**Background**

We sell low-priced flying toys and spare parts for them. We have our own tooling and a hand assembly line with ordinary screwdrivers. We need a foldable quadcopter with a camera, for beginners who fly indoors and in calm air outdoors, and who carry it in a jacket pocket or school bag.

**Goals**

- Hover for 9 minutes on one charge, from a 3.7 V supply and at about 15 W. The camera is the only load.
- Full thrust of at least 1.3 times the weight at 3.7 V. Design the structure for 0.5 N of lift at each rotor.
- Fold and unfold without tools, with the rotors on. Moving an arm takes 2 to 5 N at its end, and no arm may loosen in flight.
- Show 720p video on a phone at 25 m and obey our 2.4 GHz handset at 40 m.
- Let the user set the view before take-off, anywhere from level to straight down.
- Let a child swap the battery without tools and without a way to insert it wrongly. It charges from a 5 V micro-USB lead within 4 hours.
- Show the pilot which end is the front.

**Constraints**

- 100,000 a year. This is a cheap product, so cost decides between solutions that both work.
- Folded: within 110 x 135 x 65 mm. Open, with rotors turning: within 350 x 350 mm.
- Mass: 140 g at most.
- It survives a 1 m drop onto a wooden floor. A rotor that touches furniture must not break.
- Dry use, 0 to 40 °C.
- Blades can be replaced with a small screwdriver, and a complete arm can be replaced as a spare.
- Rotor guards will follow as an accessory; provide a place to fix them.

## Design

**What nine minutes asks of the rotors**

I budget 112 g, so each rotor lifts 0.112 x 9.81 / 4 = 0.275 N in hover. The ideal power for a given lift falls as the rotor grows. A 139 mm rotor needs about 0.76 W of ideal power. A 55 mm rotor straight on a motor shaft saves the gears but needs 139 / 55 = 2.5 times as much, and so a far heavier cell. I take 139 mm. The open aircraft then sweeps 312 x 273 mm.

Driven directly, a rotor this large would overheat a small motor. A brushed coreless motor of 8 x 16 mm, running free at 50,000 rpm on 3.7 V, gives about 0.71 N mm per ampere. Hover needs about 3.9 N mm at the rotor, which would be 5.5 A in a 0.47 ohm winding, or 14 W of heat. So I gear it down, 9 teeth to 56, or 6.2 to 1.

At 1.8 A the motor turns at (3.7 - 1.8 x 0.47) / 3.7 x 50,000 = 38,600 rpm, and the rotor at 6,200. With a fifth lost in the gears, the rotor gets 1.27 x 6.2 x 0.8 = 6.3 N mm. I estimate that it needs 6.

**Where the motor goes**

An upright motor with spur gears would stand 9.75 mm from the rotor shaft. Its can would reach 13.75 mm out, beyond a pod of 10.5 mm radius. I lay the motor in the arm, which is 11.6 mm wide at the front and 10.6 at the rear, and drive a crown gear. The price is a mesh that depends on height.

The shaft therefore runs in two sintered bronze bushes, each pressed home against a moulded floor, with 0.18 mm end play. The pinion is nylon and the gear acetal, a pair that can run dry. The 1.5 mm shaft is stainless wire, headed to a flange for the gear and knurled to hold it, with ground journals.

**Two levels of arms**

If all four arms folded at one height, each pod would run into the hinge of the other arm on its side: the arms are 70 and 72 mm long, and those hinges stand only 67 mm apart. I put the front arms 27 mm above the rear ones. The rear pair folds first and the front pair closes over it, which gives 98 x 120 x 57 mm with the blades laid back. The rotor discs overlap by about 5 mm in plan and pass one above the other. The front arms need long legs, and front and rear arms can't share moulds.

**Holding an arm open without a lock**

A friction hinge that lets go at 250 N mm would need 250 / (0.3 x 4.3) = 194 N of clamping on a small plastic post. I use three cam teeth round the post and a 20 N spring instead. It is compressed by 3 mm when seated and by 3.5 on the crests, where it gives 20 x 3.5 / 3 = 23.3 N. So an arm lets go at 23.3 x 4.3 x tan(51° + 17°) = 248 N mm, or 3.5 N at the front pod.

The teeth stand 120° apart and the arm folds 111°. It therefore rests on a tooth flank at both ends and is pressed against its stop with about 60 N mm, while the rotor's reaction is 6.3. Full lift rocks a rear arm with 0.5 x 72 = 36 N mm; the spring resists with 20 x 2.65 = 53.

A screw through each post clamps it between the shells, so the post is held at both ends. Legs in the upper shell limit the arm's lift in a hard knock.

**Blades that give way**

Each blade swings on a hub post, so it folds back when it hits something. Spinning pulls it straight: 0.0007 kg x 0.032 m x (649 rad/s)² = 9.4 N. The blades are polypropylene, which bends before it cracks. The hub is nylon because it is pressed on the shaft. A flat drives it and a circlip carries the lift. Two screws free a pair of blades.

**Camera and nose**

A motorised tilt would add an actuator, wiring and mass for a view that is set before take-off. The camera housing instead turns on two pegs, each with an O-ring squeezed by 0.15 mm, and has stops at level and straight down. A loop in the flex pays out as it tilts.

**Battery and boards**

A bare cell on a plug is cheaper, but a child would pull it by its wires. I put a 750 mAh cell in a cartridge that slides out of the tail. Bevelled lower edges let it in one way up only, and a latch releases at about 4 N. Its own board charges at 0.3 A: 2.5 hours plus the slow finish, about 3 in all.

The flight board carries the gyro, the handset radio and the motor switches. The video board has its own Wi-Fi aerial. Full load is 8.5 A, against 10 A for the battery connector and 15 A for the cell. Each motor takes 1.8 A through a 2 A plug. A lamp in each front arm and one at the tail show the heading.

**Moulding at 100,000 a year**

All plastic pieces are moulded. ABS serves for shells, arms and covers because it keeps seams true and takes tapping screws. Main walls are about 1 mm with 1° of draft, and long edges where the mould halves meet lean more. Arm and cover each open toward their joint, so the bushes are pressed in and motor and shaft laid in from there. Their holes at the hinge end are oblong by 0.2 mm each way, so unequal shrinkage can't keep the halves apart. Lenses are polycarbonate, foams are die cut and springs coiled. Motors, cell, camera module, connectors, O-rings, circlips and 38 screws are bought.

**Leads, assembly and service**

Motor leads are pinched in a slit in the cover, pass round the hinge sleeve and leave in a slack loop, so folding doesn't pull on the solder. Clips hold them at the body wall.

Each arm is completed first. The lower shell then takes button, boards, camera and nose, followed by arms, springs, plugs and the battery tray. The upper shell closes with four screws from below. Replacing an arm means opening that shell and lifting the tray.

**Verdict against the brief**

- Folded size: met, 98 x 120 x 57 mm against 110 x 135 x 65. Open size: met, 312 x 273 mm against 350 x 350.
- Mass: not shown yet. The budget is 112 g. The plastic may bring it to about 124 g, still under 140, but that takes hover time. The larger cell makes it 128.5 g before its case, so all pieces have to be weighed.
- Hover: missed. Using 80% of the cell gives 0.8 x 2.78 Wh / 15 W = 8.9 minutes, just short of 9. At 124 g the power grows by (124 / 112)^1.5 = 1.16, which leaves about 7.7 minutes. The 15 W is still to be tested. Before release the battery needs a larger cell, sized together with its own added mass, the case, charging and thrust. By the same sums that means about 950 mAh: 4.5 g more take 15 x (128.5 / 112)^1.5 = 18.4 W, and 0.8 x 3.52 Wh / 18.4 W = 9.2 minutes. Such a cell is about a quarter bigger and the case has no room for it, so case, tray and shells have to be worked out with it.
- Thrust: to be tested. I estimate 1.5 times the weight at 3.7 V and 1.3 at 3.4 V. At 124 g the first falls to 1.5 x 112 / 124 = 1.35. The larger cell lowers it further: 1.3 is reached at 1.5 x 112 / 1.3 = 129 g, so cell and case may then add 5 g at most. The cell alone takes 4.5, so plastic must be saved elsewhere, and thrust must be measured with that cell in.
- Lift of 0.5 N a rotor: the hinge holds, with 53 against 36 N mm; the complete arm is to be tested.
- Folding without tools, rotors on: met, as cams hold the arms and the blades swing back. Fold force: to be tested. The sum gives 3.5 N, and a worn, slippery cam perhaps 2.9.
- No arm loosens in flight: 60 N mm on the stop against 6.3 by the sums; vibration is to be tested.
- Tilt range: met, with stops at 0 and 90°. Tool-free battery: met, a thumb frees the latch. Upside down, the bevels keep it out; backward, its 28 mm finger lips don't pass the door, 26 mm wide at their height. Heading: met, two lamps face forward and one aft. Replacement: met, with two screws for a pair of blades, and eight and the plugs for an arm. The module gives 720p; the picture on the phone is to be tested.
- Charging: about 3 hours with the 750 mAh cell. The larger one takes longer at 0.3 A and is to be tested against the 4 hours.
- Radio and video range, the 1 m drop, rotor strikes and the temperature range: to be tested.
- Guards: each pod has an ear with two 1.5 mm holes; the guards are still to be designed.
- Cost: not costed; pieces and moulds must be priced before release.

Some weak spots stay open. The pressed bores need tighter limits than ordinary moulding, so their core pins must be fitted on first shots. Several screws stand close to walls and need a slim bit, and the battery lid needs an ultrasonic welder; the buyer has to say whether the line can have both. The gears are unsealed, so wear from dust is to be tested.

The firmware, which is no part of this design, has to hold a blocked motor to 2 A and stop it after 0.3 s. If the firmware hung, the motor could draw 6 A and turn 6² x 0.47 = 17 W into heat, which can burn someone or start a fire. So the flight controller needs a watchdog with its own clock, which runs whenever the controller is awake; the model has none yet. Only the loop that reads the motor currents may feed it. If that loop stops for 0.1 s, the watchdog resets the controller, its outputs let go, and resistors turn all four motor switches off. In flight the aircraft then falls. The motors stay off until the pilot starts them again.

The watchdog doesn't catch firmware that runs on but misjudges a current; there, protection still depends on firmware. So a comparator on each motor's shunt must be added, which cuts the motor off by itself. Before release a blocked rotor is to be tested both with the firmware running and with it halted.

The model doesn't have the larger cell yet: it still has the 750 mAh cell.

design.py (build123d, millimetres) builds the pieces and their assembly, and ends with product, the parts list, where each made piece names the folder of its shop programs. Its other words: bodies: what moves as one, the first standing still; joins: how the copies of a body hold; joints: a tree, each at 0 in the pose drawn; stops: copies that meet at the end of a range; couples: gears, screws, belts and cables; followers: pushed along until they touch; springs: their two ends; cables: drawn only; order: each copy with the way it comes from, and how far; show: about six seconds of the product at work; limbs: a latch, tab or flap that bends as part of its piece; yearly: how many are made in a year; spec: the ratings, loads, sizes and flows of such a product; drives: what moves each axis; tools: tool points with their payload; balances: it walks, flies, swims or balances; tolerances: datums, sizes and fits that matter, by piece. Part 1 of 3:

FILE: design.py
"""Folding camera quadcopter: two body shells, four folding arms with geared rotors, a tilting camera and a battery cartridge."""
import math
from collections import namedtuple
from functools import cache

from build123d import *


# ---- General. The nose points to -y, the aircraft's left is +x. Plan outlines list their left half, from nose to tail.
DRAFT, SHUT_OFF = 1, 3  # degrees: on walls, and on edges along which the two halves of a mould shut on each other
WALL, COVE, ROOT_COVE = 1.0, 0.5, 0.3  # inside corners are rounded: between walls, and at the roots of ribs and bosses
SMALL, LARGE = 1.4, 1.7  # tapping screws
PILOT = {SMALL: 1.1, LARGE: 1.35}
CLEAR = {SMALL: 1.6, LARGE: 1.9}
HEAD_ROOM = {SMALL: 3.0, LARGE: 3.6}
BOSS = {SMALL: 3.2, LARGE: 3.6}

# ---- Arms. An arm's frame stands on its rotor axis, level with the motor's axis, X pointing outward; a left arm's -Y faces the nose.
Arm = namedtuple("Arm", "length half level root_top sleeve_top hinge_x hinge_y way foot cover_wall")
FRONT = Arm(length=70, half=5.8, level=35.6, root_top=4.5, sleeve_top=3.8, hinge_x=23.2, hinge_y=-29.1, way=-1, foot=4.0, cover_wall=1.0)
REAR = Arm(length=72, half=5.3, level=8.6, root_top=8.2, sleeve_top=6.0, hinge_x=22.9, hinge_y=38.2, way=1, foot=6.0, cover_wall=1.1)
SWEEP, FOLD = 28, 111  # open arm from the beam; open to folded
ARM_WALL, ARM_TOP, COVER_DEPTH, KEEL_DEPTH = 1.0, 5.2, 2.6, 5.2
KEEL_END, RAMP_FROM, RAMP_TO = -34.5, -55, -63.5
ROOT_STEP = ((-61, -6), (-47.5, 6), (-53, 6))  # the slanted step on a front arm: its point, its upper and its lower end
SLOT_FIRST, SLOT_PITCH, SLOT_COUNT, SLOT_ROW, SLOT_SIZE = -9.2, 6.6, 4, 2.3, (4.4, 1.5)
POD_R, POD_TOP, POD_SHOULDER, POD_FLAT, POD_DEPTH = 10.5, 11.2, 9.6, 9.1, 6.0
VENT_R, VENT_ARC, VENT_W, BAND_ANGLE, BAND_HIGH, DOT_AT = 7.4, 28, 1.4, 21, 0.5, -5.4
COLLAR_D, COLLAR_TOP = 6.4, 12.2
LUG_R, LUG_ANGLES, LUG_TOP, LUG_SEAT, SPIGOT_D, SPIGOT_HIGH = 12.2, (0, -133), 4.0, -1.6, 2.6, 0.6
EAR_END, EAR_HALF, GUARD_HOLE_D, GUARD_HOLE_AT = 14.7, 5.2, 1.5, (12.3, 3.35)
ROOT_SCREW_X, ROOT_SEAT, ROOT_SPIGOT = -57, -1.3, 0.3
SHRINK_PLAY = 0.2  # the pod's spigots locate an arm on its cover; the holes at the root are oblong by this much each way
LEG_D, LEG_X, LEG_REACH = 7.2, 6.0, 8.9
WINDOW_X, WINDOW_LONG, WINDOW_TOP = -43, 15.5, 1.4
LAMP_BOARD, LAMP_Y, LAMP_PADS = (15, 4.6, 1.0), -0.5, 4.8
GRIP_X, GRIP_INSET, GRIP_PINCH, GRIP_MOUTH, LAMP_LEAD, MOTOR_LEAD = -52.5, 2.3, 0.1, 0.4, 0.6, 0.8

# ---- Arm hinges. An arm turns on a post that a screw clamps between the shells; a spring presses it on three cam teeth round the post
ROOT_R, ROOT_FLOOR, ROOT_BAND, SHELF_GAP = 5.8, -1.05, 4.6, 0.2
HINGE_POST_D, HINGE_POST_HIGH, HINGE_PLAY, SLEEVE_D, SLEEVE_GRIP = 4.6, 9.5, 0.15, 7.0, 1.8
HINGE_SCREW_LONG, HINGE_HEAD_DEEP, HINGE_CAP, HINGE_SPIGOT = 14, 0.5, (6.4, 0.6), (2.9, 0.7)
PILOT_SPARE = {FRONT: 0.6, REAR: 3.2}  # beyond the screw's tip, up to the roof
CAM_TEETH, CAM_IN, CAM_OUT, CAM_HIGH, LIFT_STOP = 3, 3.3, 5.3, 0.7, 0.7
CAM_CREST, CAM_FLANK = 8, 7.5
SPRING_WIRE, SPRING_D, SPRING_COILS, SPRING_FITTED, SPRING_FREE = 0.8, 6.7, 3, 5.6, 8.6
WIRE_GATE, WIRE_WINDOW = (125, 205), (3.5, 9.5, 6.5, {FRONT: 7, REAR: 4.8})  # the leads leave the root between these angles, and pass a window in the tub
LEAD_CLIPS = {FRONT: (16.6, -13.5, FRONT.level + ROOT_FLOOR), REAR: (16.4, 20, 14.8)}
LEAD_WRAP, LEAD_LOOP = (49.5, 27, 4), (234, 10.5)  # the leads' corners round a sleeve: first angle, step, count; their loop's heading and length
BUTTRESS_END, BUTTRESS_TIP, BUTTRESS_LOW = 9.8, 2.0, 10.5  # carries a rear arm's open stop outward
BUTTRESS_POCKET = [(16, 44.5), (18.8, 44.5), (21, 45.7), (21, 46.7), (16, 47.6)]

# ---- Rotor drive
MOTOR_D, MOTOR_L, MOTOR_SHAFT_D, MOTOR_SHAFT_OUT, MOTOR_X = 8, 16, 1.0, 5, -10.5
CRADLES, MOTOR_PINCH = (-12.5, -19.1, -25.7), 0.1  # the ribs of arm and cover pinch the can
MODULE, PRESSURE, PINION_TEETH, CROWN_TEETH, BACKLASH = 0.3, 20, 9, 56, 0.12
PINION_TOOTH, PINION_TIP, PINION_ROOT, PINION_LONG, PINION_BORE = 0.51, 1.72, 1.02, 3.9, 0.94
CROWN_IN, CROWN_OUT, CROWN_TIP, CROWN_ROOT, CROWN_WEB = 8.15, 9.1, 1.16, 1.88, 1.1
GATE_FLAT = 8.9  # on the crown gear's rim, so that a gate vestige of 0.5 clears the pod's wall
GEAR_HUB_D, GEAR_FOOT_D, GEAR_FROM, GEAR_TO, GEAR_BORE = 3.6, 4.6, -1.77, 7.63, 1.53
SHAFT_D, SHAFT_FROM, SHAFT_TO, SHAFT_POINT, FLAT_FROM, FLAT_DEEP, HUB_PRESS = 1.5, -4.5, 19, 0.15, 13.5, 0.25, 0.04
KNURL_D, KNURL_TO, FLANGE_D, FLANGE_FROM, FLANGE_TO = 1.6, 6.5, 2.6, -1.5, -0.9
CIRCLIP_GROOVE, CIRCLIP_D, CIRCLIP_THICK, CIRCLIP_MOUTH, CIRCLIP_PLAY = 1.2, 3.2, 0.3, 1.0, 0.05  # DIN 6799, size 1.2
BUSH_D, BUSH_BORE, BUSH_LONG, BUSH_EDGE, FLUTES, FLUTE_R, FLUTE_DEEP = 4.8, 1.56, 2.8, 0.15, 12, 0.4, 0.1
SEAT_D, SEAT_WALL, SHAFT_WAY_D = 4.76, 1.2, 2.1  # each bush is pressed home on its seat's floor, which sets mesh and end play
UPPER_BUSH, LOWER_BUSH = GEAR_TO + 0.1, GEAR_FROM - 0.08  # their thrust faces; the teeth run true from 0.09 below the gear's place to 0.25 above it
PINION_BAND, GEAR_BAND, HUB_BAND, SEAT_BAND = (-0.03, 0.03), (-0.03, 0.035), (-0.035, 0.03), (-0.045, 0.03)  # limits of the pressed bores, under and over their sizes
KNURL_BAND, BUSH_BAND = (0, 0.035), (-0.01, 0.015)  # and of what is pressed into them

# ---- Rotors
PIVOT_R, HUB_WIDE, HUB_FROM, BAR_FROM, BAR_TO, HUB_STEM_D, STEM_TOP, POST_D, POST_TOP = 7.9, 7.2, 12.8, 15.3, 16.7, 4.2, 17.6, 3.0, 19.1
CLIP_THICK, RING_D, RING_HIGH = 1.2, 5.2, 0.9
EYE_R, EYE_TAIL, EYE_THICK, EYE_BORE, BLADE_SWING = 3.7, 5.2, 2.2, 3.2, (-107, 118)
BLADE_ROWS = [  # along the blade: leading edge, trailing edge, height over the eye's middle, pitch, camber, thickness, edge
    (2, 2.9, -2.9, 0, 0, 0.1, 1.7, 1.3), (4.5, 4.4, -6.0, 0, 4, 0.2, 1.6, 0.9), (8, 5.4, -8.5, 0.1, 12, 0.6, 1.4, 0.6),
    (13, 6.1, -9.3, 0.3, 16, 0.8, 1.3, 0.6), (21, 6.4, -8.4, 0.5, 16, 0.8, 1.2, 0.6), (31, 6.3, -7.1, 0.7, 15, 0.7, 1.1, 0.6),
    (41, 5.8, -5.9, 0.9, 14, 0.6, 1.0, 0.6), (50, 5.0, -4.9, 1.1, 13, 0.5, 0.9, 0.6), (57, 3.9, -3.9, 1.2, 12, 0.3, 0.9, 0.6),
    (61.5, 2.5, -3.1, 1.3, 11, 0.2, 0.8, 0.6)]

# ---- Body
SEAM = ((-6, 41.5), (11, 17.5))  # the shells' seam steps down along the waist
SEAM_HIGH, SEAM_LOW = SEAM[0][1], SEAM[1][1]
RIM = [(0, -64.8), (16.3, -63), (26.1, -50.4), (28.7, -36), (30, -16.8), (19.6, -6.6), (18.9, 11), (18, 25.5), (15.5, 48.2)]
RIM_ARCS, LIP_LEAN = (0, 3), 14
ROOF_ROWS = [  # y, the band's half width and edge height, the bevel's width and drop, height at the far side
    (-68, 15.7, 43.8, 0.8, 0.3, 41.8), (-51, 15.8, 48.2, 1.8, 1.0, 42.8), (-34, 16.0, 51.2, 2.4, 1.5, 43.6), (-17, 16.2, 52.6, 2.6, 1.9, 44.4),
    (0, 16.3, 52.8, 2.6, 2.3, 44), (17, 16.0, 51.4, 2.6, 2.6, 42), (34, 14.9, 47.7, 2.6, 2.8, 38), (51, 13.0, 41.2, 2.6, 2.8, 32)]
ROOF_HALF, ROOF_CROWN = 32, 0.7
FLARE = [(17, 11.4), (31, 27.4), (31, 37.1), (28, 43.8), (16, 49.4)]
FLARE_ROOF = [(32, 20.2), (25.4, 22.9), (17, 24.6)]  # x, z
FLARE_DRAFT = 1.5  # under the seam
CHIN_Y, BELLY, BELLY_BEVEL, FLOOR, SHELF = -44, 4.5, 2.5, 1.1, 1.3
TUB = [(17, -44.4), (17, -29), (19.2, -6.5), (19.7, 11), (17.4, 38), (16, 48.2)]
TUB_ROOM = [(15.7, -42.6), (15.7, -29), (18.1, -6.5), (18.6, 11), (16, 38), (14.9, 47.9)]
SHOULDER = [(27, -44.4), (28.1, -38.3), (29.3, -26), (29.7, -16.8), (18.4, -5.6)]
SHOULDER_ROOM = [(25.6, -46), (26.7, -39.1), (15, -32.9)]
BELLY_VENTS = ((-36, -6), 5, 3.5, (16, 1.4))  # each field's first, count, pitch, size
CHIN_RIBS, CHIN_RIB_SIZE = (-40.5, -37.5), (0.5, 1.0, 9)  # their y; height, width and lower end
NOSE_TOP = [(0, -64.2), (16.1, -62.4), (25.6, -50.2), (26.9, -43.5)]
NOSE_BOTTOM = [(0, -62.2), (16, -60.8), (22.4, -50), (26.5, -43.5)]
NOSE_RELIEF, NOSE_MIDDLE, GRILLE_PITCH, GRILLE_CELL, GRILLE_COUNT, EYE_X, EYE_RINGS = 0.3, 36.4, 2.2, 0.9, 7, 11.6, (2.9, 2.1, 1.3)
TAIL_LENS_WIDE, TAIL_LENS_HIGH = 8, 5.5

# ---- Camera. Its frame stands on the tilt axis, Z pointing to the tail and Y down.
TILT_Y, TILT_Z, TILT = -54.5, 21, 90
CAMERA_HALF, CAMERA_R, CAMERA_FACE, CAMERA_EDGE, CAMERA_CORNER = 13, 8.8, 7.5, 2.8, 1.6
PANEL, PANEL_DEEP, LENS_X, LENS_D, LENS_LONG, LENS_RINGS = (18.6, 11.6), 0.3, -3, 6, 2.1, (3.6, 4.6)
SENSOR, SENSOR_THICK, SENSOR_Z = 8, 4, -5.1
SENSOR_FOAM, SENSOR_FOAM_SQUEEZE = (6, 4, 2, 0.5), 0.7  # the pad that presses the module on its seat: length, width, thickness and corner
SENSOR_FOAM_Y, FLEX_ROOT_Y = -2, 3.5  # the flex leaves below the pad
CAMERA_SCREWS, CAMERA_WALL, WELL_WEB = ((-9, 0), (9, 0)), 1.2, 4.4
PEG_D, PEG_END, CORD, SQUEEZE, ORING_X = 4, 16.5, 1, 0.15, 15.2
CHEEK_FROM, CHEEK_TO, CHEEK_R, CHEEK_SCREW = 13.3, 17.9, 4, (15.6, -48.6)
FLEX_HALF, STOP_HALF, STOP_RELIEF = 6.6, 6, (0.4, 2.6)

# ---- Battery and electronics
PACK_HALF, PACK_FROM, PACK_TO, PACK_BOTTOM, PACK_TOP, PACK_PLAY = 12.4, -11, 52.5, 24.5, 37.5, 0.2
PACK_KEY, PACK_LEAD_IN, DOOR_LEAD_IN, PACK_LIP = 2.2, 1.4, 0.6, (1.6, 1.2)  # the bevelled lower edges let the pack in one way up only
CELL, CELL_Y = (20, 50, 8.5), 26
LATCH_WIDE, LATCH_THICK, LATCH_TIP, LATCH_SLIT, LATCH_ROOT, BARB_Y, BARB_HIGH, LATCH_BEND = 10, 2.4, 1.4, 1.0, 30, 46.7, 1.1, 4.3
CONTACT_NECK, CONTACT_WIDE, CONTACT_HIGH, CONTACT_PITCH, CONTACT_D, CONTACT_LONG = (8.8, 9.8), 11, 5.4, 4.6, 1.5, 4
CHARGE_BOARD, CHARGE_AT, CHARGE_PADS_Y, CHARGE_LAMP, BOARD_REST_X = (21.6, 9.2), (0, -5.3, 27.7), 3, (-7.2, -2.4), 9
USB, USB_MOUTH, USB_Y = (7.5, 5, 2.45), (6.9, 3.5, 1.85), -10.6  # micro-USB B socket and its mouth: width, depth, height
TRAY_SCREWS = [(12, -15), (-12, -15), (9, 42.5), (-9, 42.5)]
TRAY_SEAT, TRAY_SKIRT, STRUT_ANGLE = 22.8, 1.3, -53
BOARD_THICK, FOAM = 0.8, (5, 4, 1)  # the foam's side, thickness and corner; the barometer's chip squeezes it by a quarter
FLIGHT_BOARD, FLIGHT_AT = (29, 48), (0, 14, 11.2)
FLIGHT_SCREWS = [(x, y) for y in (-21.2, 21.2) for x in (11.7, -11.7)]
MOTOR_SOCKETS = [(10.8, -14.8), (-10.8, -14.8), (10.8, -7.6), (-10.8, -7.6)]
LAMP_SOCKETS, LINK_SOCKET, SUPPLY_PADS = [(11.3, -1.4), (-11.3, -1.4)], (4.6, -1.4), (0, -11.2)
SWITCH_AT, BAROMETER_AT, RADIO_AERIAL = (0, 18), (10.6, 16.2), (-12.4, 4.2)
VIDEO_BOARD, VIDEO_AT = (29, 22), (0, -30.5, 20.6)
VIDEO_SCREWS, VIDEO_SOCKET, VIDEO_AERIAL, FLEX_SOCKET = [(11.7, -7.5), (-11.7, -7.5)], (6.2, 8), (-12.4, 8.6), (0, -3.8)
VIDEO_REST = (11.7, 4)
SWITCH_HIGH, SWITCH_BODY, SWITCH_TRAVEL, BUTTON_D, BUTTON_FREE = 4.3, 3.5, 0.25, 6, 0.2
BUTTON_GUARD = (9.5, 1.1, 0.9)  # bore, wall and height of the rim that keeps flat things off the button
PH, PICO_2, PICO_4 = (5.9, 4.5, 6, 2), (4.25, 3.2, 4.2, 1.4), (6.75, 3.2, 4.2, 1.4)  # JST PH and Molex PicoBlade: length, width, height, plug above it

Corner = namedtuple("Corner", "name arm side sense hub blades")
CORNERS = [Corner("front left", FRONT, 1, -1, 64, (37, 20)), Corner("front right", FRONT, -1, 1, 114, (42, -10)),
           Corner("rear left", REAR, 1, 1, 94, (20, 2)), Corner("rear right", REAR, -1, -1, 100, (84, -15))]

LEAN = math.tan(math.radians(DRAFT))
RATIO = CROWN_TEETH / PINION_TEETH
NOSE_END = SHOULDER[0][1] - 0.05
SENSOR_BACK = SENSOR_Z + SENSOR_THICK
PACK_SEAM = PACK_TOP - WALL
TRAY_TOP = PACK_BOTTOM - 0.1
BULKHEAD_Y = PACK_FROM - 2.3
CAM_SPARE = 360 / CAM_TEETH - FOLD  # so the teeth bear on one flank when open and on the other when folded
LOW = (Align.CENTER, Align.CENTER, Align.MIN)


# ======== Shapes that several pieces use

def polar(r, angle, origin=(0, 0)):
    return origin[0] + r * math.cos(math.radians(angle)), origin[1] + r * math.sin(math.radians(angle))


def both_sides(half):
    return half + [(-x, y) for x, y in reversed(half) if x]


def rectangle(x0, x1, y0, y1):
    (x0, x1), (y0, y1) = sorted((x0, x1)), sorted((y0, y1))
    return [(x0, y0), (x1, y0), (x1, y1), (x0, y1)]


def inset(points, by):
    """An anticlockwise outline with every side moved inward."""
    moved = []
    for a, b, c in zip(points[-1:] + points[:-1], points, points[1:] + points[:1]):
        n, m = (Vector(p[1] - q[1], q[0] - p[0]).normalized() for p, q in ((a, b), (b, c)))
        corner = Vector(*b) + (n + m) * (by / (1 + n.dot(m)))
        moved.append((corner.X, corner.Y))
    return moved


def outline(points, z=0, arcs=()):
    """A closed wire at height z; the points numbered in arcs are the middles of arcs."""
    at = [Vector(x, y, z) for x, y in points]
    ends = [k for k in range(len(at)) if k not in arcs]
    return Wire([Edge.make_three_point_arc(at[a], at[(a + 1) % len(at)], at[b]) if (a + 1) % len(at) in arcs else Edge.make_line(at[a], at[b])
                 for a, b in zip(ends, ends[1:] + ends[:1])])


def ruled(*wires):
    return Solid.make_loft(list(wires), ruled=True)


def drafted(points, root, tip, draft=DRAFT, arcs=()):
    """A prism that has its outline at the height root and narrows toward tip."""
    return ruled(outline(points, root, arcs), outline(inset(points, abs(tip - root) * math.tan(math.radians(draft))), tip, arcs))


def rib(points, root, tip):
    """A prism that has its outline at the tip and thickens toward root."""
    return drafted(points, tip, root, -0.6 * DRAFT)


def pin(d, root, tip, at=(0, 0)):
    """A boss or cored hole, d across at its tip, that widens toward root."""
    long = abs(tip - root)
    return Solid.make_cone(d / 2 + 0.6 * long * LEAN, d / 2, long, Plane((*at, root), z_dir=(0, 0, tip - root)))


def rod(d, z0, z1, at=(0, 0)):
    return Solid.make_cylinder(d / 2, abs(z1 - z0), Plane((*at, min(z0, z1))))


def bar(d, x0, x1, y=0, z=0):
    return Solid.make_cylinder(d / 2, abs(x1 - x0), Plane((min(x0, x1), y, z), z_dir=(1, 0, 0)))


def block(x0, x1, y0, y1, z0, z1):
    return Solid.make_box(abs(x1 - x0), abs(y1 - y0), abs(z1 - z0), Plane((min(x0, x1), min(y0, y1), min(z0, z1))))


def lead_in(d, z, way, at=(0, 0), size=0.3):
    """The chamfer at the mouth of a bore that runs from z along way."""
    return Solid.make_cone(d / 2 + size, d / 2 - 0.1, size + 0.1, Plane((*at, z), z_dir=(0, 0, way)))


def through(points, plane, half):
    """A profile drawn on a plane, run out to both sides of it."""
    return Solid.extrude(plane.offset(-half) * Face(outline(points)), plane.z_dir * 2 * half)


def turned(profile):
    return Solid.revolve(Plane.XZ * Face(outline(profile)), 360, Axis.Z)


def pair(solid):
    return [solid, solid.mirror(Plane.YZ)]


def corners(solid, inside=True, least=30):
    """The inside or the outside corners of a solid, where its faces turn by more than least degrees."""
    sides = {}
    for face in solid.faces():
        for edge in face.edges():
            sides.setdefault(edge, []).append((face.normal_at(edge @ 0.5), edge % 0.5))
    pairs = [(edge, *met[0], met[1][0]) for edge, met in sides.items() if len(met) == 2]
    return ShapeList(edge for edge, first, along, second in pairs if first.get_angle(second) > least and (first.cross(along).dot(second) > 0) == inside)


def roots(solid, low=-math.inf, high=math.inf, longer=0):
    """The square inside corners that lie wholly between two heights."""
    return ShapeList(edge for edge in corners(solid, least=50) if edge.length > longer and all(low - 0.01 < (edge @ t).Z < high + 0.01 for t in (0, 0.5, 1)))


def rounded(room, opens=1, radius=COVE):
    """A room to be cored out, with all its corners rounded but those of its mouth, which opens up (1) or down (-1)."""
    room = room.solid()
    mouth = room.faces().sort_by(Axis.Z)[-1 if opens > 0 else 0].edges()
    return room.fillet(radius, [edge for edge in corners(room, False, 25) if edge not in mouth])


def stadium(x0, x1, half, z=0):
    return outline([(x0, -half), (x1, -half), (x1 + half, 0), (x1, half), (x0, half), (x0 - half, 0)], z, (2, 5))


def oblong(d, z0, z1, x):
    """A cored hole on an arm's centre line, d across at z1, that is drawn out along the arm."""
    return ruled(*[stadium(x - SHRINK_PLAY, x + SHRINK_PLAY, d / 2 + 0.6 * abs(z1 - z) * LEAN, z) for z in (z0, z1)])


def heading(arm, fold=0):
    """Where a left arm points, in degrees from +x."""
    return arm.way * (SWEEP - fold)


def hinge(arm):
    return arm.hinge_x, arm.hinge_y


def shelf(arm):
    return arm.level - COVER_DEPTH - SHELF_GAP


def post_top(arm):
    return shelf(arm) + HINGE_POST_HIGH


def screw_seat(arm):
    return shelf(arm) - SHELF + HINGE_HEAD_DEEP


def spring_foot(arm):
    return arm.level + arm.sleeve_top


def cam_teeth(inner, outer, crest, high):
    """The teeth on a shelf, or the grooves that take them. Their flanks are screw faces."""
    def plan(z):
        half = crest / 2 + CAM_FLANK * (CAM_HIGH - z) / CAM_HIGH
        return outline([polar(inner, -half), polar(outer, -half), polar(outer, half), polar(inner, half)], z)

    return [ruled(plan(0), plan(high)).rotate(Axis.Z, 180 + 360 * k / CAM_TEETH) for k in range(CAM_TEETH)]


def lead_stack(arm):
    """An arm's leads lie one on another, the lamp's lowest: each one's diameter and the height of its middle."""
    leads = [LAMP_LEAD] * 2 * (arm is FRONT) + [MOTOR_LEAD] * 2
    return [(d, sum(leads[:k]) + d / 2) for k, d in enumerate(leads)]


def stack_high(arm):
    return sum(d for d, _ in lead_stack(arm)) + GRIP_MOUTH


def lead_slit(arm):
    """A slit along Y with a flared mouth, into which the leads are pressed from above."""
    half = [((d - GRIP_PINCH) / 2, z) for d, middle in lead_stack(arm)[::2] for z in (middle - d / 2, middle + 1.4 * d)]
    return through(both_sides(half + [(half[-1][0] + 0.25, stack_high(arm)), (half[-1][0] + 0.25, stack_high(arm) + 1)]), Plane.XZ, 1)


def shifted(points, origin):
    return [(origin[0] + x, origin[1] + y) for x, y in points]


# ======== Upper shell

def under_seam():
    return through([(-90, SEAM_HIGH), (-90, -20), (80, -20), (80, SEAM_LOW), *SEAM[::-1]], Plane.YZ, 60)


def canopy(wall=0.0):
    """The upper shell's skin, or the room a wall inside it."""
    def plan(z):
        lip = (z - SEAM_HIGH) * math.tan(math.radians(LIP_LEAN))
        half = [(x, y + lip) for x, y in RIM[:2]] + RIM[2:]
        points = both_sides(half)
        return outline(inset(points, 1.15 * wall + (z - SEAM_HIGH) * LEAN), z, (*RIM_ARCS, len(points) - RIM_ARCS[1]))

    def section(y, band, top, bevel, drop, side):
        sink = 1.12 * wall
        half = [(0, top + ROOF_CROWN - sink), (band - 0.35 * wall, top - sink), (band + bevel - 0.35 * wall, top - drop - 1.1 * sink), (ROOF_HALF, side - 1.1 * sink), (ROOF_HALF, 5)]
        return Plane.XZ.offset(-y) * outline(both_sides(half), 0, (0,))

    walls = ruled(plan(SEAM_LOW - 2 - wall), plan(56))
    return walls & Solid.make_loft([section(*row) for row in ROOF_ROWS])


def flares(wall=0.0):
    walls = drafted(inset(both_sides(FLARE), 1.15 * wall - LEAN), SEAM_LOW - 1, 27)
    roof = both_sides([(ROOF_HALF, 5)] + [(x, z - 1.08 * wall) for x, z in FLARE_ROOF])
    return walls & through(roof, Plane.XZ, 60)


def door_half(z):
    return PACK_HALF + PACK_PLAY + (PACK_TOP + PACK_PLAY - z) * math.tan(math.radians(SHUT_OFF))


def pack_door():
    half, top, tail = PACK_HALF + PACK_PLAY, PACK_TOP + PACK_PLAY, RIM[-1][1] + 0.1
    door = through(both_sides([(door_half(SEAM_LOW - 1), SEAM_LOW - 1), (half, top)]), Plane.XZ.offset(-PACK_TO), 7)
    lead = through([(tail - DOOR_LEAD_IN - 0.1, top - 0.1), (tail + 1, top - 0.1), (tail + 1, top + DOOR_LEAD_IN + 1)], Plane.YZ, half - 0.05)
    return door + lead


def hinge_boss(arm):
    """It stands in the top of a hinge's post and guides the spring, which bears on its ribs. Three legs stop the arm's lift and take over from the post in a knock."""
    at, top, seat = hinge(arm), post_top(arm), spring_foot(arm) + SPRING_FITTED
    spigot, deep = HINGE_SPIGOT
    with BuildPart() as boss:
        add([pin(HINGE_POST_D, top + 12, top, at), Solid.make_cone(spigot / 2 - 0.15, spigot / 2, deep - 0.1, Plane((*at, top - deep + 0.1)))])
        add([rib(shifted(plan, at), seat + 8, seat) for plan in (rectangle(-5.5, 9, -0.6, 0.6), rectangle(-0.6, 0.6, -5.4, 5.4))])
        for angle in (-90, 0, 90):
            add(Location(at, angle) * drafted(rectangle(SPRING_D / 2 + 0.4, 5.4, -0.6, 0.6), seat, arm.level + arm.root_top + LIFT_STOP, 0.6 * DRAFT))
    return boss.part


@cache
def make_upper_shell():
    with BuildPart() as inner:
        for arm in (FRONT, REAR):
            add(pair(hinge_boss(arm)))
        add(pair(rib(rectangle(3, 4.2, BULKHEAD_Y - 2.5, 2), 56, PACK_TOP + PACK_PLAY)))  # these guide the battery
        add(pair(rib(rectangle(3, 4.2, BULKHEAD_Y - 2.5, BULKHEAD_Y + 1.4), PACK_TOP + 0.5, PACK_SEAM + 0.05)))  # and hold its connector down
        add(canopy(WALL / 2) + flares(WALL / 2) + under_seam(), mode=Mode.INTERSECT)
    with BuildPart() as shell:
        add([canopy(), flares()])
        fillet(roots(shell.part, FLARE_ROOF[1][1], PACK_TOP), ROOT_COVE)
        add([rounded(canopy(WALL), -1), rounded(flares(WALL), -1), under_seam(), pack_door()], mode=Mode.SUBTRACT)
        add(inner.part)
        fillet(roots(shell.part, spring_foot(FRONT) + SPRING_FITTED + 0.1), ROOT_COVE)
        for arm in (FRONT, REAR):
            add(pair(rod(PILOT[LARGE], post_top(arm) - 1, screw_seat(arm) + HINGE_SCREW_LONG + PILOT_SPARE[arm], hinge(arm))), mode=Mode.SUBTRACT)
    return shell.part


# ======== Lower shell and nose

def niche(arm):
    """The room in which a left arm swings. Its two sides are the stops."""
    at, reach = hinge(arm), arm.half + 0.03 - (arm.level - shelf(arm)) * LEAN
    opened, folded = heading(arm), heading(arm, FOLD)
    back = polar(reach / math.sin(math.radians(FOLD / 2)), (opened + folded) / 2 + 180, at)
    points = [back, polar(34, opened, back), polar(40, (opened + folded) / 2, back), polar(34, folded, back)]
    sector = drafted(points[::-arm.way], shelf(arm), SEAM_HIGH + 1, -DRAFT)
    near, far, fold_side, stop_side = WIRE_WINDOW
    gap = drafted(shifted(rectangle(-far, -near, -arm.way * fold_side, arm.way * stop_side[arm]), at), shelf(arm), SEAM_HIGH + 1, -DRAFT)
    return sector + pin(2 * ROOT_R + 0.5, SEAM_HIGH + 1, shelf(arm), at) + gap


def over_buttress():
    """The room above a left buttress, whose top slopes down from the flare's rear facet."""
    start, end = (Vector(*point) for point in FLARE[-2:])
    out = Vector((end - start).Y, (start - end).X).normalized()
    return through([(0, SEAM_LOW), (4.6, BUTTRESS_LOW), (9, BUTTRESS_LOW), (9, SEAM_LOW + 1), (0, SEAM_LOW + 1)], Plane((start + end) / 2, x_dir=out, z_dir=out.cross(Vector(0, 0, 1))), 12)


def buttress():
    """It carries a rear arm's open stop out beyond the flare."""
    foot, (x, y) = polar(BUTTRESS_END, heading(REAR), hinge(REAR)), FLARE[-1]
    plan = [hinge(REAR), *[polar(across, heading(REAR) + 90, foot) for across in (2, REAR.half + BUTTRESS_TIP)], (x - 0.5, y - 0.1)]
    return drafted(plan, SEAM_LOW, shelf(REAR) - SHELF, SHUT_OFF) - over_buttress()


def tub_skin(wall=0.0):
    tub = both_sides(TUB)
    return ruled(*[outline(inset(tub, (SEAM_HIGH - z) * LEAN + bevel + wall), z) for z, bevel in ((BELLY + wall, BELLY_BEVEL - wall), (BELLY + BELLY_BEVEL, 0), (SEAM_HIGH, 0))])


@cache
def tub_rooms():
    """All that the lower shell is open to from above, but for the niches."""
    room, floor = both_sides(TUB_ROOM), BELLY + FLOOR
    well = ruled(outline(inset(room, (SEAM_HIGH - floor) * LEAN + BELLY_BEVEL - 0.7), floor),
                 outline(inset(room, (SEAM_HIGH - floor - 1.8) * LEAN), floor + 1.8), outline(inset(room, -LEAN), SEAM_HIGH + 1))
    pocket = drafted(inset(both_sides(SHOULDER_ROOM), -SHUT_OFF * LEAN), SEAM_HIGH + 1, shelf(FRONT), SHUT_OFF)
    chin = drafted(both_sides([(CHEEK_TO + 0.3, TILT_Y - 6), (CHEEK_TO + 0.3, CHIN_Y - 2.1), (16.1, CHIN_Y)]), TILT_Z, SEAM_HIGH + 1, -SHUT_OFF)  # over the cheeks
    flex = drafted(rectangle(-FLEX_HALF, FLEX_HALF, CHIN_Y - 2, CHIN_Y + 3), TILT_Z, SEAM_HIGH + 1, -DRAFT)
    lens = drafted(rectangle(-TAIL_LENS_WIDE / 2, TAIL_LENS_WIDE / 2, 45, 52), SEAM_LOW - TAIL_LENS_HIGH, SEAM_LOW + 1, -SHUT_OFF)
    corner = drafted(BUTTRESS_POCKET, SEAM_LOW + 1, shelf(REAR) + 0.2, 0.6 * DRAFT)
    return [rounded(well), rounded(pocket), chin, flex, lens, *pair(rounded(corner, radius=ROOT_COVE))]


def on_shelf(arm, angle):
    return Location((*hinge(arm), shelf(arm)), (0, 0, angle))


def peg_seat():
    return [bar(PEG_D + 0.2, CHEEK_FROM - 1, PEG_END + 0.2, TILT_Y, TILT_Z), bar(PEG_D + 2 * (CORD - SQUEEZE), ORING_X - 0.7, ORING_X + 0.7, TILT_Y, TILT_Z)]


def button_at():
    return shifted([SWITCH_AT], FLIGHT_AT)[0]


@cache
def make_lower_shell():
    floor, skirt = BELLY + FLOOR, TRAY_SEAT - 1 - TRAY_SKIRT - 0.1
    with BuildPart() as cheek:
        add(drafted([(CHEEK_FROM, TILT_Y), (CHEEK_TO, TILT_Y), (CHEEK_TO, CHIN_Y - 2), (16, CHIN_Y - 0.1), (16, CHIN_Y + 1), (CHEEK_FROM, CHIN_Y + 1)], TILT_Z, TILT_Z - CHEEK_R))
        add(bar(2 * CHEEK_R, CHEEK_FROM, CHEEK_TO, TILT_Y, TILT_Z) & drafted(rectangle(CHEEK_FROM, CHEEK_TO, TILT_Y - 6, CHIN_Y), TILT_Z, TILT_Z - 5))
        add([*peg_seat(), rod(CLEAR[SMALL], TILT_Z - 5, TILT_Z + 1, CHEEK_SCREW), pin(HEAD_ROOM[SMALL] - 0.1, TILT_Z - 5, TILT_Z - 2, CHEEK_SCREW)], mode=Mode.SUBTRACT)
    with BuildPart() as ribs:
        # struts lead the battery's forward thrust from the tray's posts into the walls
        add(Location(TRAY_SCREWS[0], STRUT_ANGLE) * rib(rectangle(0, 10, -0.5, 0.5), floor - 0.2, skirt))
        # clips hold each arm's leads down at the wall, clear of tray and upper shell
        for arm, (x, y, z) in LEAD_CLIPS.items():
            add(rib(rectangle(x - 1.65, x + 3, y - 0.55, y + 0.55), floor - 0.2, z + stack_high(arm)))
        add(tub_skin(WALL / 2), mode=Mode.INTERSECT)
        (x, y), wall = TRAY_SCREWS[2], TUB[-1][1] - 0.4
        slope = through([(y, 0), (wall, 0), (wall, SEAM_LOW - 0.2), (y + 4, SEAM_LOW - 0.2), (y + 2, skirt), (y, skirt)], Plane.YZ.offset(x), 1)
        add(rib(rectangle(x - 0.5, x + 0.5, y, wall), floor - 0.2, skirt) & slope)
    with BuildPart() as shell:
        add(tub_skin())
        high, wide, low = CHIN_RIB_SIZE
        for y in CHIN_RIBS:
            add(pair(drafted(rectangle(TUB[0][0] - 1.2, TUB[0][0] + high - 0.2, y - wide / 2 - 0.4, y + wide / 2 + 0.4), shelf(FRONT) - SHELF + 0.2, low)))
        add(drafted(both_sides(SHOULDER), SEAM_HIGH, shelf(FRONT) - SHELF, SHUT_OFF))
        add(drafted(both_sides(FLARE), SEAM_LOW, shelf(REAR) - SHELF, FLARE_DRAFT))
        add(under_seam(), mode=Mode.INTERSECT)
        add([*pair(cheek.part), *pair(buttress())])
        stop = TILT_Y + CAMERA_R + 0.05  # stops the camera looking down, and leans away from its round back
        add(through([(stop, TILT_Z - 4), (CHIN_Y + 1, TILT_Z - 4), (CHIN_Y + 1, TILT_Z), (stop + STOP_RELIEF[0], TILT_Z), (stop, TILT_Z - STOP_RELIEF[1])], Plane.YZ, STOP_HALF))
        add([*tub_rooms(), *pair(niche(FRONT)), *pair(niche(REAR))], mode=Mode.SUBTRACT)
        fillet(roots(shell.part, shelf(FRONT) - SHELF, shelf(FRONT) - SHELF, 7), ROOT_COVE)
        add([half for solid in ribs.solids() for half in pair(solid)])
        for arm, (x, y, z) in LEAD_CLIPS.items():
            fillet(roots(shell.part, floor, z + stack_high(arm), 5).filter_by_position(Axis.Y, y - 1, y + 1), ROOT_COVE)
            add(pair(Pos(x, y, z) * lead_slit(arm) & tub_rooms()[0]), mode=Mode.SUBTRACT)
        # hinges: post, cam teeth, and a cap round the screw's head
        for arm in (FRONT, REAR):
            at, top, under = hinge(arm), post_top(arm), shelf(arm) - SHELF
            post = pin(HINGE_POST_D, shelf(arm) - 0.2, top, at)
            add([*pair(post.chamfer(0.2, None, post.edges().sort_by(Axis.Z)[-1:])), *pair(rod(HINGE_CAP[0], under - HINGE_CAP[1], under, at))])
            fillet(roots(shell.part, shelf(arm), shelf(arm), 3.5), ROOT_COVE)
            add([half for tooth in cam_teeth(CAM_IN, CAM_OUT, CAM_CREST, CAM_HIGH) for half in pair(on_shelf(arm, heading(arm) + arm.way * CAM_SPARE / 2) * tooth)])
            spigot, deep = HINGE_SPIGOT
            recess = Solid.make_cone(spigot / 2 - 0.15, spigot / 2 + 0.025, deep, Plane((*at, top - deep)))
            add([*pair(recess), *pair(pin(CLEAR[LARGE], top, under, at)), *pair(rod(HEAD_ROOM[LARGE], under - 1, screw_seat(arm), at))], mode=Mode.SUBTRACT)
        # posts for the boards and the battery tray
        for places, top in ((shifted(FLIGHT_SCREWS, FLIGHT_AT), FLIGHT_AT[2]), (shifted(VIDEO_SCREWS, VIDEO_AT), VIDEO_AT[2]), (TRAY_SCREWS, TRAY_SEAT - 1)):
            add([pin(BOSS[SMALL], floor - 0.2, top, at) for at in places])
            add([pin(PILOT[SMALL] - 0.06, top + 1, top - 4.5, at) for at in places], mode=Mode.SUBTRACT)
        add(pair(pin(2.2, floor - 0.2, VIDEO_AT[2], *shifted([VIDEO_REST], VIDEO_AT))))
        fillet(roots(shell.part, floor, floor, 5), ROOT_COVE)
        # belly: the button's guard, vents and the button's hole
        bore, wall, high = BUTTON_GUARD
        add(Pos(*button_at(), BELLY) * turned([(bore / 2 - high, 0), (bore / 2, -high), (bore / 2 + wall - 0.3, -high), (bore / 2 + wall, 0)]))
        fields, count, pitch, size = BELLY_VENTS
        with BuildSketch(Plane.XY.offset(BELLY)):
            with Locations([(0, first + k * pitch) for first in fields for k in range(count)]):
                SlotOverall(*size)
            with Locations(button_at()):
                Circle(BUTTON_D / 2 + 0.15)
        extrude(amount=FLOOR, mode=Mode.SUBTRACT)
    return shell.part


def nose_skin(wall=0.0):
    bottom, top = (both_sides(half[:-1] + [(half[-1][0], half[-1][1] + 1.5 * wall)]) for half in (NOSE_BOTTOM, NOSE_TOP))
    return ruled(outline(inset(bottom, wall), shelf(FRONT) - SHELF + wall, (0,)), outline(inset(top, 1.05 * wall), SEAM_HIGH, (0,)))


def behind_nose():
    return drafted(rectangle(-50, 50, NOSE_END, NOSE_END + 30), shelf(FRONT) - SHELF, SEAM_HIGH + 1, -DRAFT)


def cheek_pockets():
    return pair(drafted(rectangle(CHEEK_FROM + 1, CHEEK_TO - 1, TILT_Y - CHEEK_R + 1, CHEEK_SCREW[1] + 1.7), shelf(FRONT) + 1, TILT_Z + 4, 0.6 * DRAFT))


@cache
def make_nose():
    under = shelf(FRONT) - SHELF
    with BuildPart() as relief:  # a honeycomb between two dummy lamps
        with BuildSketch(Plane.XZ.offset(-TILT_Y)):
            for row in (-1, 0, 1):
                with Locations((0, NOSE_MIDDLE + row * GRILLE_PITCH * math.sqrt(3) / 2)):
                    with GridLocations(GRILLE_PITCH, 0, GRILLE_COUNT - abs(row), 1):
                        RegularPolygon(GRILLE_CELL, 6, rotation=30)
            with Locations((EYE_X, NOSE_MIDDLE), (-EYE_X, NOSE_MIDDLE)):
                for r, mode in zip(EYE_RINGS, (Mode.ADD, Mode.SUBTRACT, Mode.ADD)):
                    Circle(r, mode=mode)
        extrude(amount=12)
        add(Pos(0, -NOSE_RELIEF) * nose_skin(), mode=Mode.INTERSECT)
    with BuildPart() as nose:
        add([nose_skin(), relief.part])
        add(pair(drafted(rectangle(CHEEK_FROM, CHEEK_TO, TILT_Y - CHEEK_R, CHEEK_SCREW[1] + 2.7), under + 0.2, TILT_Z, 0.6 * DRAFT)))
        add(block(-STOP_HALF, STOP_HALF, TILT_Y - 4.6, TILT_Y - 3.4, TILT_Z + CAMERA_R - 0.02, under + 0.2))  # stops the camera level
        add([rounded(nose_skin(WALL)), behind_nose(), *map(rounded, cheek_pockets()), *pair(rod(PILOT[SMALL], TILT_Z, TILT_Z + 5, CHEEK_SCREW))], mode=Mode.SUBTRACT)
        add([seat for half in peg_seat() for seat in pair(half)], mode=Mode.SUBTRACT)
    return nose.part


@cache
def make_tail_lens():
    half, tail, inner = TAIL_LENS_WIDE / 2 - 0.1, FLARE[-1][1], TUB_ROOM[-1][1] - 0.6
    plan = [(half + 1.2, inner - 1.1), (half + 1.2, inner), (half, inner), (half, tail + 0.05), (half + 1.2, tail + 0.05), (half + 1.2, tail + 1.15)]
    with BuildPart() as lens:
        add(drafted(both_sides([(x, y - tail) for x, y in plan]), TAIL_LENS_HIGH - 0.05, 0, 0.6 * DRAFT))
        add(drafted(rectangle(1.2 - half, half - 1.2, inner - tail + 0.1, -0.05), TAIL_LENS_HIGH, 1.2), mode=Mode.SUBTRACT)
    return lens.part


@cache
def make_power_button():
    top = FLIGHT_AT[2] - SWITCH_HIGH - BUTTON_FREE - BELLY - FLOOR
    with BuildPart() as button:
        Cylinder(BUTTON_D / 2 + 1, top, align=LOW)
        add(rod(BUTTON_D, -FLOOR - BUTTON_FREE - SWITCH_TRAVEL, 0))
        chamfer(button.edges().sort_by(Axis.Z)[0], 0.3)
    return button.part


# ======== Arms

def beam(arm, wall, z0, z1, lean):
    """An arm's plan with its round root, from z0 up to z1. Its sides lean in by lean for each millimetre upward."""
    solid = ruled(*[stadium(-arm.length, 0, arm.half - wall - z * lean, z) for z in (z0, z1)])
    if arm.half < ROOT_R:
        solid += Solid.make_cone(ROOT_R - wall - z0 * lean, ROOT_R - wall - z1 * lean, z1 - z0, Plane((-arm.length, 0, z0)))
    return solid


def band_top(arm):
    return arm.sleeve_top - SLEEVE_GRIP


def root_band(arm, z0, z1):
    """Round the hinge the seam steps up, so that the leads lie wholly in the cover. The step is rounded, for the arm bends most there."""
    band = drafted(rectangle(-arm.length - 25, ROOT_BAND - arm.length, -25, 25), z0, z1, SHUT_OFF)
    return band.fillet(2 * COVE, band.edges().group_by(Axis.Z)[-1].sort_by(Axis.X)[-1:])


def wire_gate(arm):
    root = (-arm.length, 0)
    return drafted([root, *[polar(30, -arm.way * angle, root) for angle in WIRE_GATE]][::-arm.way], ROOT_FLOOR, 9, -DRAFT)


def arm_skin(arm, wall=0.0):
    """The top half of an arm with its pod, or the room a wall inside it."""
    top, root, base = ARM_TOP - wall, arm.root_top - wall, -wall
    if arm is REAR:
        crest = [(RAMP_FROM - 0.2 * wall, top), (RAMP_TO - 0.2 * wall, root), (-90, root)]
    else:
        crest = [(ROOT_STEP[1][0] + 1, top), (ROOT_STEP[1][0], root), (-90, root)] if wall else [(-90, top)]
    body = beam(arm, wall, base, 9, LEAN) & through([(-90, -2), (20, -2), (20, top), *crest], Plane.XZ, 20)
    pod = turned([(0, base), (POD_R - wall - base * LEAN, base), (POD_R - wall - POD_SHOULDER * LEAN, POD_SHOULDER - 0.5 * wall),
                  (POD_FLAT - 0.5 * wall, POD_TOP - wall), (0, POD_TOP - wall)])
    return body + pod


def lugs():
    return [polar(LUG_R, angle) for angle in LUG_ANGLES]


def motor_room():
    return [bar(MOTOR_D - MOTOR_PINCH, MOTOR_X - MOTOR_L - 0.15, MOTOR_X), bar(4.2, MOTOR_X - 1, MOTOR_X + 2)]


def window(arm):
    return block(WINDOW_X - WINDOW_LONG / 2, WINDOW_X + WINDOW_LONG / 2, -arm.half - 1, -arm.half + ARM_WALL + 0.1, -COVER_DEPTH - 1, WINDOW_TOP)


def arm_bores(arm):
    """Cored from below in an arm: the upper bush's seat, the hole for the cover's sleeve, and the pilots."""
    return [rod(SEAT_D, UPPER_BUSH, UPPER_BUSH + BUSH_LONG), oblong(SLEEVE_D + 0.06, 0, arm.root_top, -arm.length),
            rod(PILOT[SMALL], -1, 3.3, (ROOT_SCREW_X, 0)), *[rod(PILOT[SMALL], -1, 2.9, at) for at in lugs()]]


def build_arm(arm):
    root, seat = (-arm.length, 0), UPPER_BUSH
    with BuildPart() as top:
        add(arm_skin(arm))
        if arm is FRONT:
            point, upper, lower = ROOT_STEP
            add(ruled(outline([(-80, -6), (point[0] - 0.6, -6), lower, (-80, 6)], arm.root_top), outline([(-80, -6.1), point, upper, (-80, 6.1)], ARM_TOP + 0.05)), mode=Mode.SUBTRACT)
        for angle, at in zip(LUG_ANGLES, lugs()):
            lug = pin(BOSS[SMALL], 0, LUG_TOP, at)
            web = block(POD_R - 0.6, LUG_R, -1, 1, 0, LUG_TOP - 1.2).rotate(Axis.Z, angle)
            add([lug.fillet(0.9, lug.edges().sort_by(Axis.Z)[-1:]), web, rod(SPIGOT_D, -SPIGOT_HIGH, 0, at)])
        add(rounded(arm_skin(arm, ARM_WALL), -1), mode=Mode.SUBTRACT)
        # the pod's crown: raised band, collar and dot
        with BuildSketch(Plane.XY.offset(POD_TOP)):
            with PolarLocations(0, 2):
                Polygon((0, 0), polar(11, -BAND_ANGLE), polar(11, BAND_ANGLE), align=None)
            Circle(POD_FLAT - 0.2, mode=Mode.INTERSECT)
            Circle(COLLAR_D / 2 - 0.5)
        extrude(amount=BAND_HIGH)
        add([rod(COLLAR_D, POD_TOP, COLLAR_TOP), rod(1.6, POD_TOP, POD_TOP + BAND_HIGH + 0.3, (DOT_AT, 0))])
        # inside: bush boss, motor cradles, screw boss
        add(rod(SEAT_D + 2 * SEAT_WALL, seat + 0.2, POD_TOP - 0.5))
        for x in (MOTOR_X + 0.5, *CRADLES):
            add(rib(rectangle(x - 0.45, x + 0.45, -arm.half + 0.5, arm.half - 0.5), ARM_TOP - 0.5, 0))
        add([pin(BOSS[SMALL], ARM_TOP - 0.9, 0, (ROOT_SCREW_X, 0)), rod(SPIGOT_D, -ROOT_SPIGOT, 0, (ROOT_SCREW_X, 0))])
        # the root's collar, which fits over the cover's sleeve
        add(beam(arm, ARM_WALL / 2, 0, arm.root_top - ARM_WALL / 2, LEAN) & drafted(rectangle(-90, ROOT_BAND - arm.length, -9, 9), band_top(arm), 9, -DRAFT))
        mouth = ruled(*[stadium(root[0] - SHRINK_PLAY, root[0] + SHRINK_PLAY, SLEEVE_D / 2 + 0.25 - up, band_top(arm) + up) for up in (0, 0.3)])
        add([root_band(arm, 0, band_top(arm)), mouth], mode=Mode.SUBTRACT)
        if arm is REAR:
            add(pin(BOSS[SMALL] + 0.1, ARM_TOP + 0.1, ARM_TOP - 1, (ROOT_SCREW_X, 0)))
        add([*motor_room(), *arm_bores(arm), lead_in(SEAT_D, seat + 0.2, 1, size=0.2), rod(SHAFT_WAY_D, seat, COLLAR_TOP)], mode=Mode.SUBTRACT)
        # vents over the motor and in the pod
        with BuildSketch(Plane.XY.offset(ARM_TOP - ARM_WALL)):
            with Locations([(SLOT_FIRST - k * SLOT_PITCH, side * (SLOT_ROW - (FRONT.half - arm.half) / 2)) for k in range(SLOT_COUNT) for side in (1, -1)]):
                SlotOverall(*SLOT_SIZE)
            with Locations((MOTOR_X + 5.2, 0)):
                Rectangle(10, 10, mode=Mode.SUBTRACT)
        extrude(amount=ARM_WALL, mode=Mode.SUBTRACT)
        with BuildSketch(Plane.XY.offset(POD_TOP - ARM_WALL)):
            for k in range(4):
                SlotArc(Edge.make_circle(VENT_R, start_angle=45 + 90 * k - VENT_ARC / 2, end_angle=45 + 90 * k + VENT_ARC / 2), VENT_W)
        extrude(amount=ARM_WALL, mode=Mode.SUBTRACT)
        if arm is FRONT:
            add(window(arm), mode=Mode.SUBTRACT)
    return top.part

def keel(arm, wall=0.0):
    """The bulge under a motor, or the room a wall inside it. Its sides and its end slope at 45 degrees."""
    half, drop, crease = arm.half - COVER_DEPTH * LEAN, KEEL_DEPTH - COVER_DEPTH, 0.42 * wall
    return ruled(outline(rectangle(KEEL_END + crease, 0, 0.02 + crease - half, half - crease - 0.02), wall - COVER_DEPTH),
                 outline(rectangle(KEEL_END + drop + crease, 0, drop + crease - half, half - drop - crease), wall - KEEL_DEPTH))


def leg(arm, wall=0.0):
    def hexagon(d, x, z):
        return outline([polar(d / 2 - 1.1 * wall, 30 + 60 * k, (x, 0)) for k in range(6)], z)

    return ruled(hexagon(LEG_D, LEG_X, 0.1 + wall - POD_DEPTH), hexagon(arm.foot, LEG_REACH - arm.foot / 2, 1.2 * wall - arm.level))


def channel(arm, wall, top):
    """A cover's beam with its keel, or the room a wall inside it."""
    if not wall:
        return beam(arm, 0, -COVER_DEPTH, top, -LEAN) + keel(arm)
    return beam(arm, wall, -KEEL_DEPTH, top, -LEAN) & (block(-90, 0, -9, 9, wall - COVER_DEPTH, top) + keel(arm, wall))


def cover_skin(arm, wall=0.0):
    """The lower half of an arm with its keel, pod cup and leg, or a skin that lies within its walls."""
    cup = turned([(0, wall - POD_DEPTH), (POD_R - 0.6 - 0.7 * wall, wall - POD_DEPTH), (POD_R - wall - (POD_DEPTH - 0.5) * LEAN, 0.5 + 0.7 * wall - POD_DEPTH), (POD_R - wall + wall * LEAN, wall), (0, wall)])
    return channel(arm, wall, wall) + cup + leg(arm, wall)


def cover_rooms(arm):
    wall = arm.cover_wall
    cup = Solid.make_cone(POD_R - wall + (wall - POD_DEPTH) * LEAN, POD_R - wall + wall * LEAN, POD_DEPTH, Plane.XY.offset(wall - POD_DEPTH))
    trough = channel(arm, wall, 9).solid()
    trough = trough.fillet(2 * COVE, corners(trough).filter_by(Axis.Y))
    return [rounded(trough), rounded(cup), rounded(leg(arm, wall), radius=ROOT_COVE)]


def cover_bores():
    """Cored from below in a cover: the room of the screw heads."""
    return [rod(HEAD_ROOM[SMALL] + SHRINK_PLAY, -COVER_DEPTH - 1, ROOT_SEAT, (ROOT_SCREW_X, 0)), *[pin(HEAD_ROOM[SMALL], -POD_DEPTH - 1, LUG_SEAT, at) for at in lugs()]]


def build_cover(arm):
    root, seat, floor = (-arm.length, 0), LOWER_BUSH, arm.cover_wall - COVER_DEPTH
    lug_x, lug_y = lugs()[1]
    with BuildPart() as cover:
        add(cover_skin(arm))
        add(Pos(lug_x, 0) * Rot(0, 0, 90) * ruled(*[stadium(lug_y, -arm.half, HEAD_ROOM[SMALL] / 2 + 0.95 + z * LEAN, z) for z in (0, -4)]))
        add(drafted([(7, -EAR_HALF), (EAR_END - 1, -EAR_HALF), (EAR_END, 1 - EAR_HALF), (EAR_END, EAR_HALF - 1), (EAR_END - 1, EAR_HALF), (7, EAR_HALF)], 0, -4))
        add(beam(arm, 0, 0, 9, LEAN) & root_band(arm, 0, band_top(arm)))
        add(cover_rooms(arm), mode=Mode.SUBTRACT)
        # inside: bush boss, motor cradles and stops, screw post, the pad over the cam's grooves
        add(pin(SEAT_D + 2 * SEAT_WALL, 0.5 - POD_DEPTH, seat - 0.2))
        inside = cover_skin(arm, ARM_WALL / 2)
        for x in (MOTOR_X + 0.5, *CRADLES[:-1]):
            add(rib(rectangle(x - 0.55, x + 0.55, -arm.half, arm.half), -KEEL_DEPTH, 0) & inside)
        add(rib(rectangle(MOTOR_X - MOTOR_L - 1.35, MOTOR_X - MOTOR_L + 1, -arm.half, arm.half), -KEEL_DEPTH, 0) & inside)
        add([rod(HEAD_ROOM[SMALL] + SHRINK_PLAY + 1.8, floor - 0.2, 0, (ROOT_SCREW_X, 0)), block(root[0] - 7, ROOT_SCREW_X, -7, 7, floor - 0.2, ROOT_FLOOR) & inside])
        # a slit rib pinches the leads, so that folding doesn't pull on their ends
        side = -arm.way
        add([rib(rectangle(GRIP_X - 0.45, GRIP_X + 0.45, side * (arm.half - GRIP_INSET - 1.3), side * (arm.half - ARM_WALL - 0.12)), floor - 0.2, ROOT_FLOOR + stack_high(arm)),
             block(GRIP_X - 0.5, GRIP_X + 0.5, side * (arm.half - GRIP_INSET), side * (arm.half - ARM_WALL / 2), floor - 0.2, 0)])
        add([Location((GRIP_X, side * (arm.half - GRIP_INSET), ROOT_FLOOR), (0, 0, 90)) * lead_slit(arm), wire_gate(arm)], mode=Mode.SUBTRACT)
        # the sleeve that turns on the hinge's post and carries the spring, and the cam's grooves
        sleeve = pin(SLEEVE_D, ROOT_FLOOR - 0.2, arm.sleeve_top, root)
        add(sleeve.chamfer(0.15, None, sleeve.edges().sort_by(Axis.Z)[-1:]))
        on_post = Pos(*root, -COVER_DEPTH - SHELF_GAP)
        add([on_post * pin(HINGE_POST_D + HINGE_PLAY, 0, HINGE_POST_HIGH), lead_in(HINGE_POST_D + HINGE_PLAY + 0.2, -COVER_DEPTH, 1, root),
             *[on_post * groove for groove in cam_teeth(HINGE_POST_D / 2 - 0.3, ROOT_R + 0.5, CAM_CREST + CAM_SPARE, CAM_HIGH + 0.15)]], mode=Mode.SUBTRACT)
        add([*motor_room(), bar(5.4, MOTOR_X - MOTOR_L - 2, MOTOR_X - 1), rod(SEAT_D, seat - BUSH_LONG, seat), lead_in(SEAT_D, seat - 0.2, -1, size=0.2)], mode=Mode.SUBTRACT)
        add(rod(SHAFT_WAY_D, -POD_DEPTH, seat), mode=Mode.SUBTRACT)  # a pin backs the shaft through here while its hub is pressed on
        add([oblong(SPIGOT_D + 0.2, 1, -ROOT_SPIGOT, ROOT_SCREW_X), oblong(CLEAR[SMALL], 1, ROOT_SEAT, ROOT_SCREW_X)], mode=Mode.SUBTRACT)
        add([*cover_bores(), *[rod(CLEAR[SMALL], -3, 1, at) for at in lugs()], *[rod(SPIGOT_D + 0.1, -SPIGOT_HIGH, 1, at) for at in lugs()]], mode=Mode.SUBTRACT)
        add([pin(GUARD_HOLE_D, -5, 1, (GUARD_HOLE_AT[0], side * GUARD_HOLE_AT[1])) for side in (1, -1)], mode=Mode.SUBTRACT)
        with BuildSketch(Plane.XY.offset(-KEEL_DEPTH)):
            with Locations([(SLOT_FIRST - 3.1 * SLOT_PITCH, side * 1.5) for side in (1, -1)]):
                SlotOverall(3.4, SLOT_SIZE[1])
        extrude(amount=arm.cover_wall, mode=Mode.SUBTRACT)
        if arm is FRONT:  # the window, and ribs that hold the lens and the lamp board
            add([window(arm), block(WINDOW_X - WINDOW_LONG / 2 - 0.8, WINDOW_X + WINDOW_LONG / 2 + 0.8, ARM_WALL - arm.half + 0.03, 2.15 - arm.half, floor, 0)], mode=Mode.SUBTRACT)
            for x in (WINDOW_X - LAMP_BOARD[0] / 2, WINDOW_X + LAMP_BOARD[0] / 2):
                add(block(x - 1.1, x + 1.1, 2.15 - arm.half, LAMP_Y + 1, floor - 0.2, 1))
            add(block(WINDOW_X - LAMP_BOARD[0] / 2 - 0.1, WINDOW_X + LAMP_BOARD[0] / 2 + 0.1, LAMP_Y - LAMP_BOARD[2] - 0.1, LAMP_Y + 0.1, floor, 2), mode=Mode.SUBTRACT)
    return cover.part


@cache
def make_front_arm_left():
    return build_arm(FRONT)


@cache
def make_front_arm_right():
    with BuildPart() as top:
        add(make_front_arm_left())
        mirror(about=Plane.XZ, mode=Mode.REPLACE)
    return top.part


@cache
def make_rear_arm_left():
    return build_arm(REAR)


@cache
def make_rear_arm_right():
    with BuildPart() as top:
        add(make_rear_arm_left())
        mirror(about=Plane.XZ, mode=Mode.REPLACE)
    return top.part


@cache
def make_front_cover_left():
    return build_cover(FRONT)


@cache
def make_front_cover_right():
    with BuildPart() as cover:
        add(make_front_cover_left())
        mirror(about=Plane.XZ, mode=Mode.REPLACE)
    return cover.part


@cache
def make_rear_cover_left():
    return build_cover(REAR)


@cache
def make_rear_cover_right():
    with BuildPart() as cover:
        add(make_rear_cover_left())
        mirror(about=Plane.XZ, mode=Mode.REPLACE)
    return cover.part


@cache
def make_arm_lens():
    """The pane faces +Z; its flange lies behind the arm's wall."""
    with BuildPart() as lens:
        add(block(0.1 - WINDOW_LONG / 2, WINDOW_LONG / 2 - 0.1, -COVER_DEPTH, WINDOW_TOP - 0.15, -ARM_WALL - 0.08, -0.03))
        add(block(-WINDOW_LONG / 2 - 0.7, WINDOW_LONG / 2 + 0.7, ARM_WALL - COVER_DEPTH, WINDOW_TOP + 1, -2.1, -ARM_WALL - 0.08))
    return lens.part


def make_hinge_spring():
    with BuildPart() as spring:
        Cylinder(SPRING_D / 2, SPRING_FITTED, align=LOW)
        Hole(SPRING_D / 2 - SPRING_WIRE)
    return spring.part


# ======== Rotor drive

def involute(angle):
    return math.tan(angle) - angle


def pinion_half_tooth(r):
    """Half the angle that a pinion's tooth takes at radius r, and the pressure angle there."""
    pitch = MODULE * PINION_TEETH / 2
    pressure = math.acos(min(pitch * math.cos(math.radians(PRESSURE)) / r, 1))
    return PINION_TOOTH / 2 / pitch + involute(math.radians(PRESSURE)) - involute(pressure), pressure


@cache
def make_pinion():
    base = MODULE * PINION_TEETH / 2 * math.cos(math.radians(PRESSURE))
    flank = [(r, math.degrees(pinion_half_tooth(r)[0])) for r in (PINION_ROOT - 0.1, base, (base + PINION_TIP) / 2, PINION_TIP)]
    tooth = [polar(r, -a) for r, a in flank] + [polar(r, a) for r, a in flank[::-1]]
    with BuildPart() as pinion:
        with BuildSketch():
            Circle(PINION_ROOT)
            with PolarLocations(0, PINION_TEETH):
                add(Face(outline(tooth, 0, (2, 5))))
            Circle(PINION_BORE / 2, mode=Mode.SUBTRACT)
        extrude(amount=PINION_LONG)
        add(lead_in(PINION_BORE, 0, 1, size=0.15), mode=Mode.SUBTRACT)
    return pinion.part


def crown_tooth_section(r):
    """At each radius a crown gear is the rack that rolls on the pinion there."""
    rolling = r / RATIO
    half_tooth, pressure = pinion_half_tooth(rolling)
    half = rolling * (math.pi / PINION_TEETH - half_tooth) - BACKLASH / 2
    flank = [(half + (z - rolling) * math.tan(pressure), z) for z in (CROWN_TIP, CROWN_ROOT)]
    return Plane.YZ.offset(r) * outline(both_sides(flank))
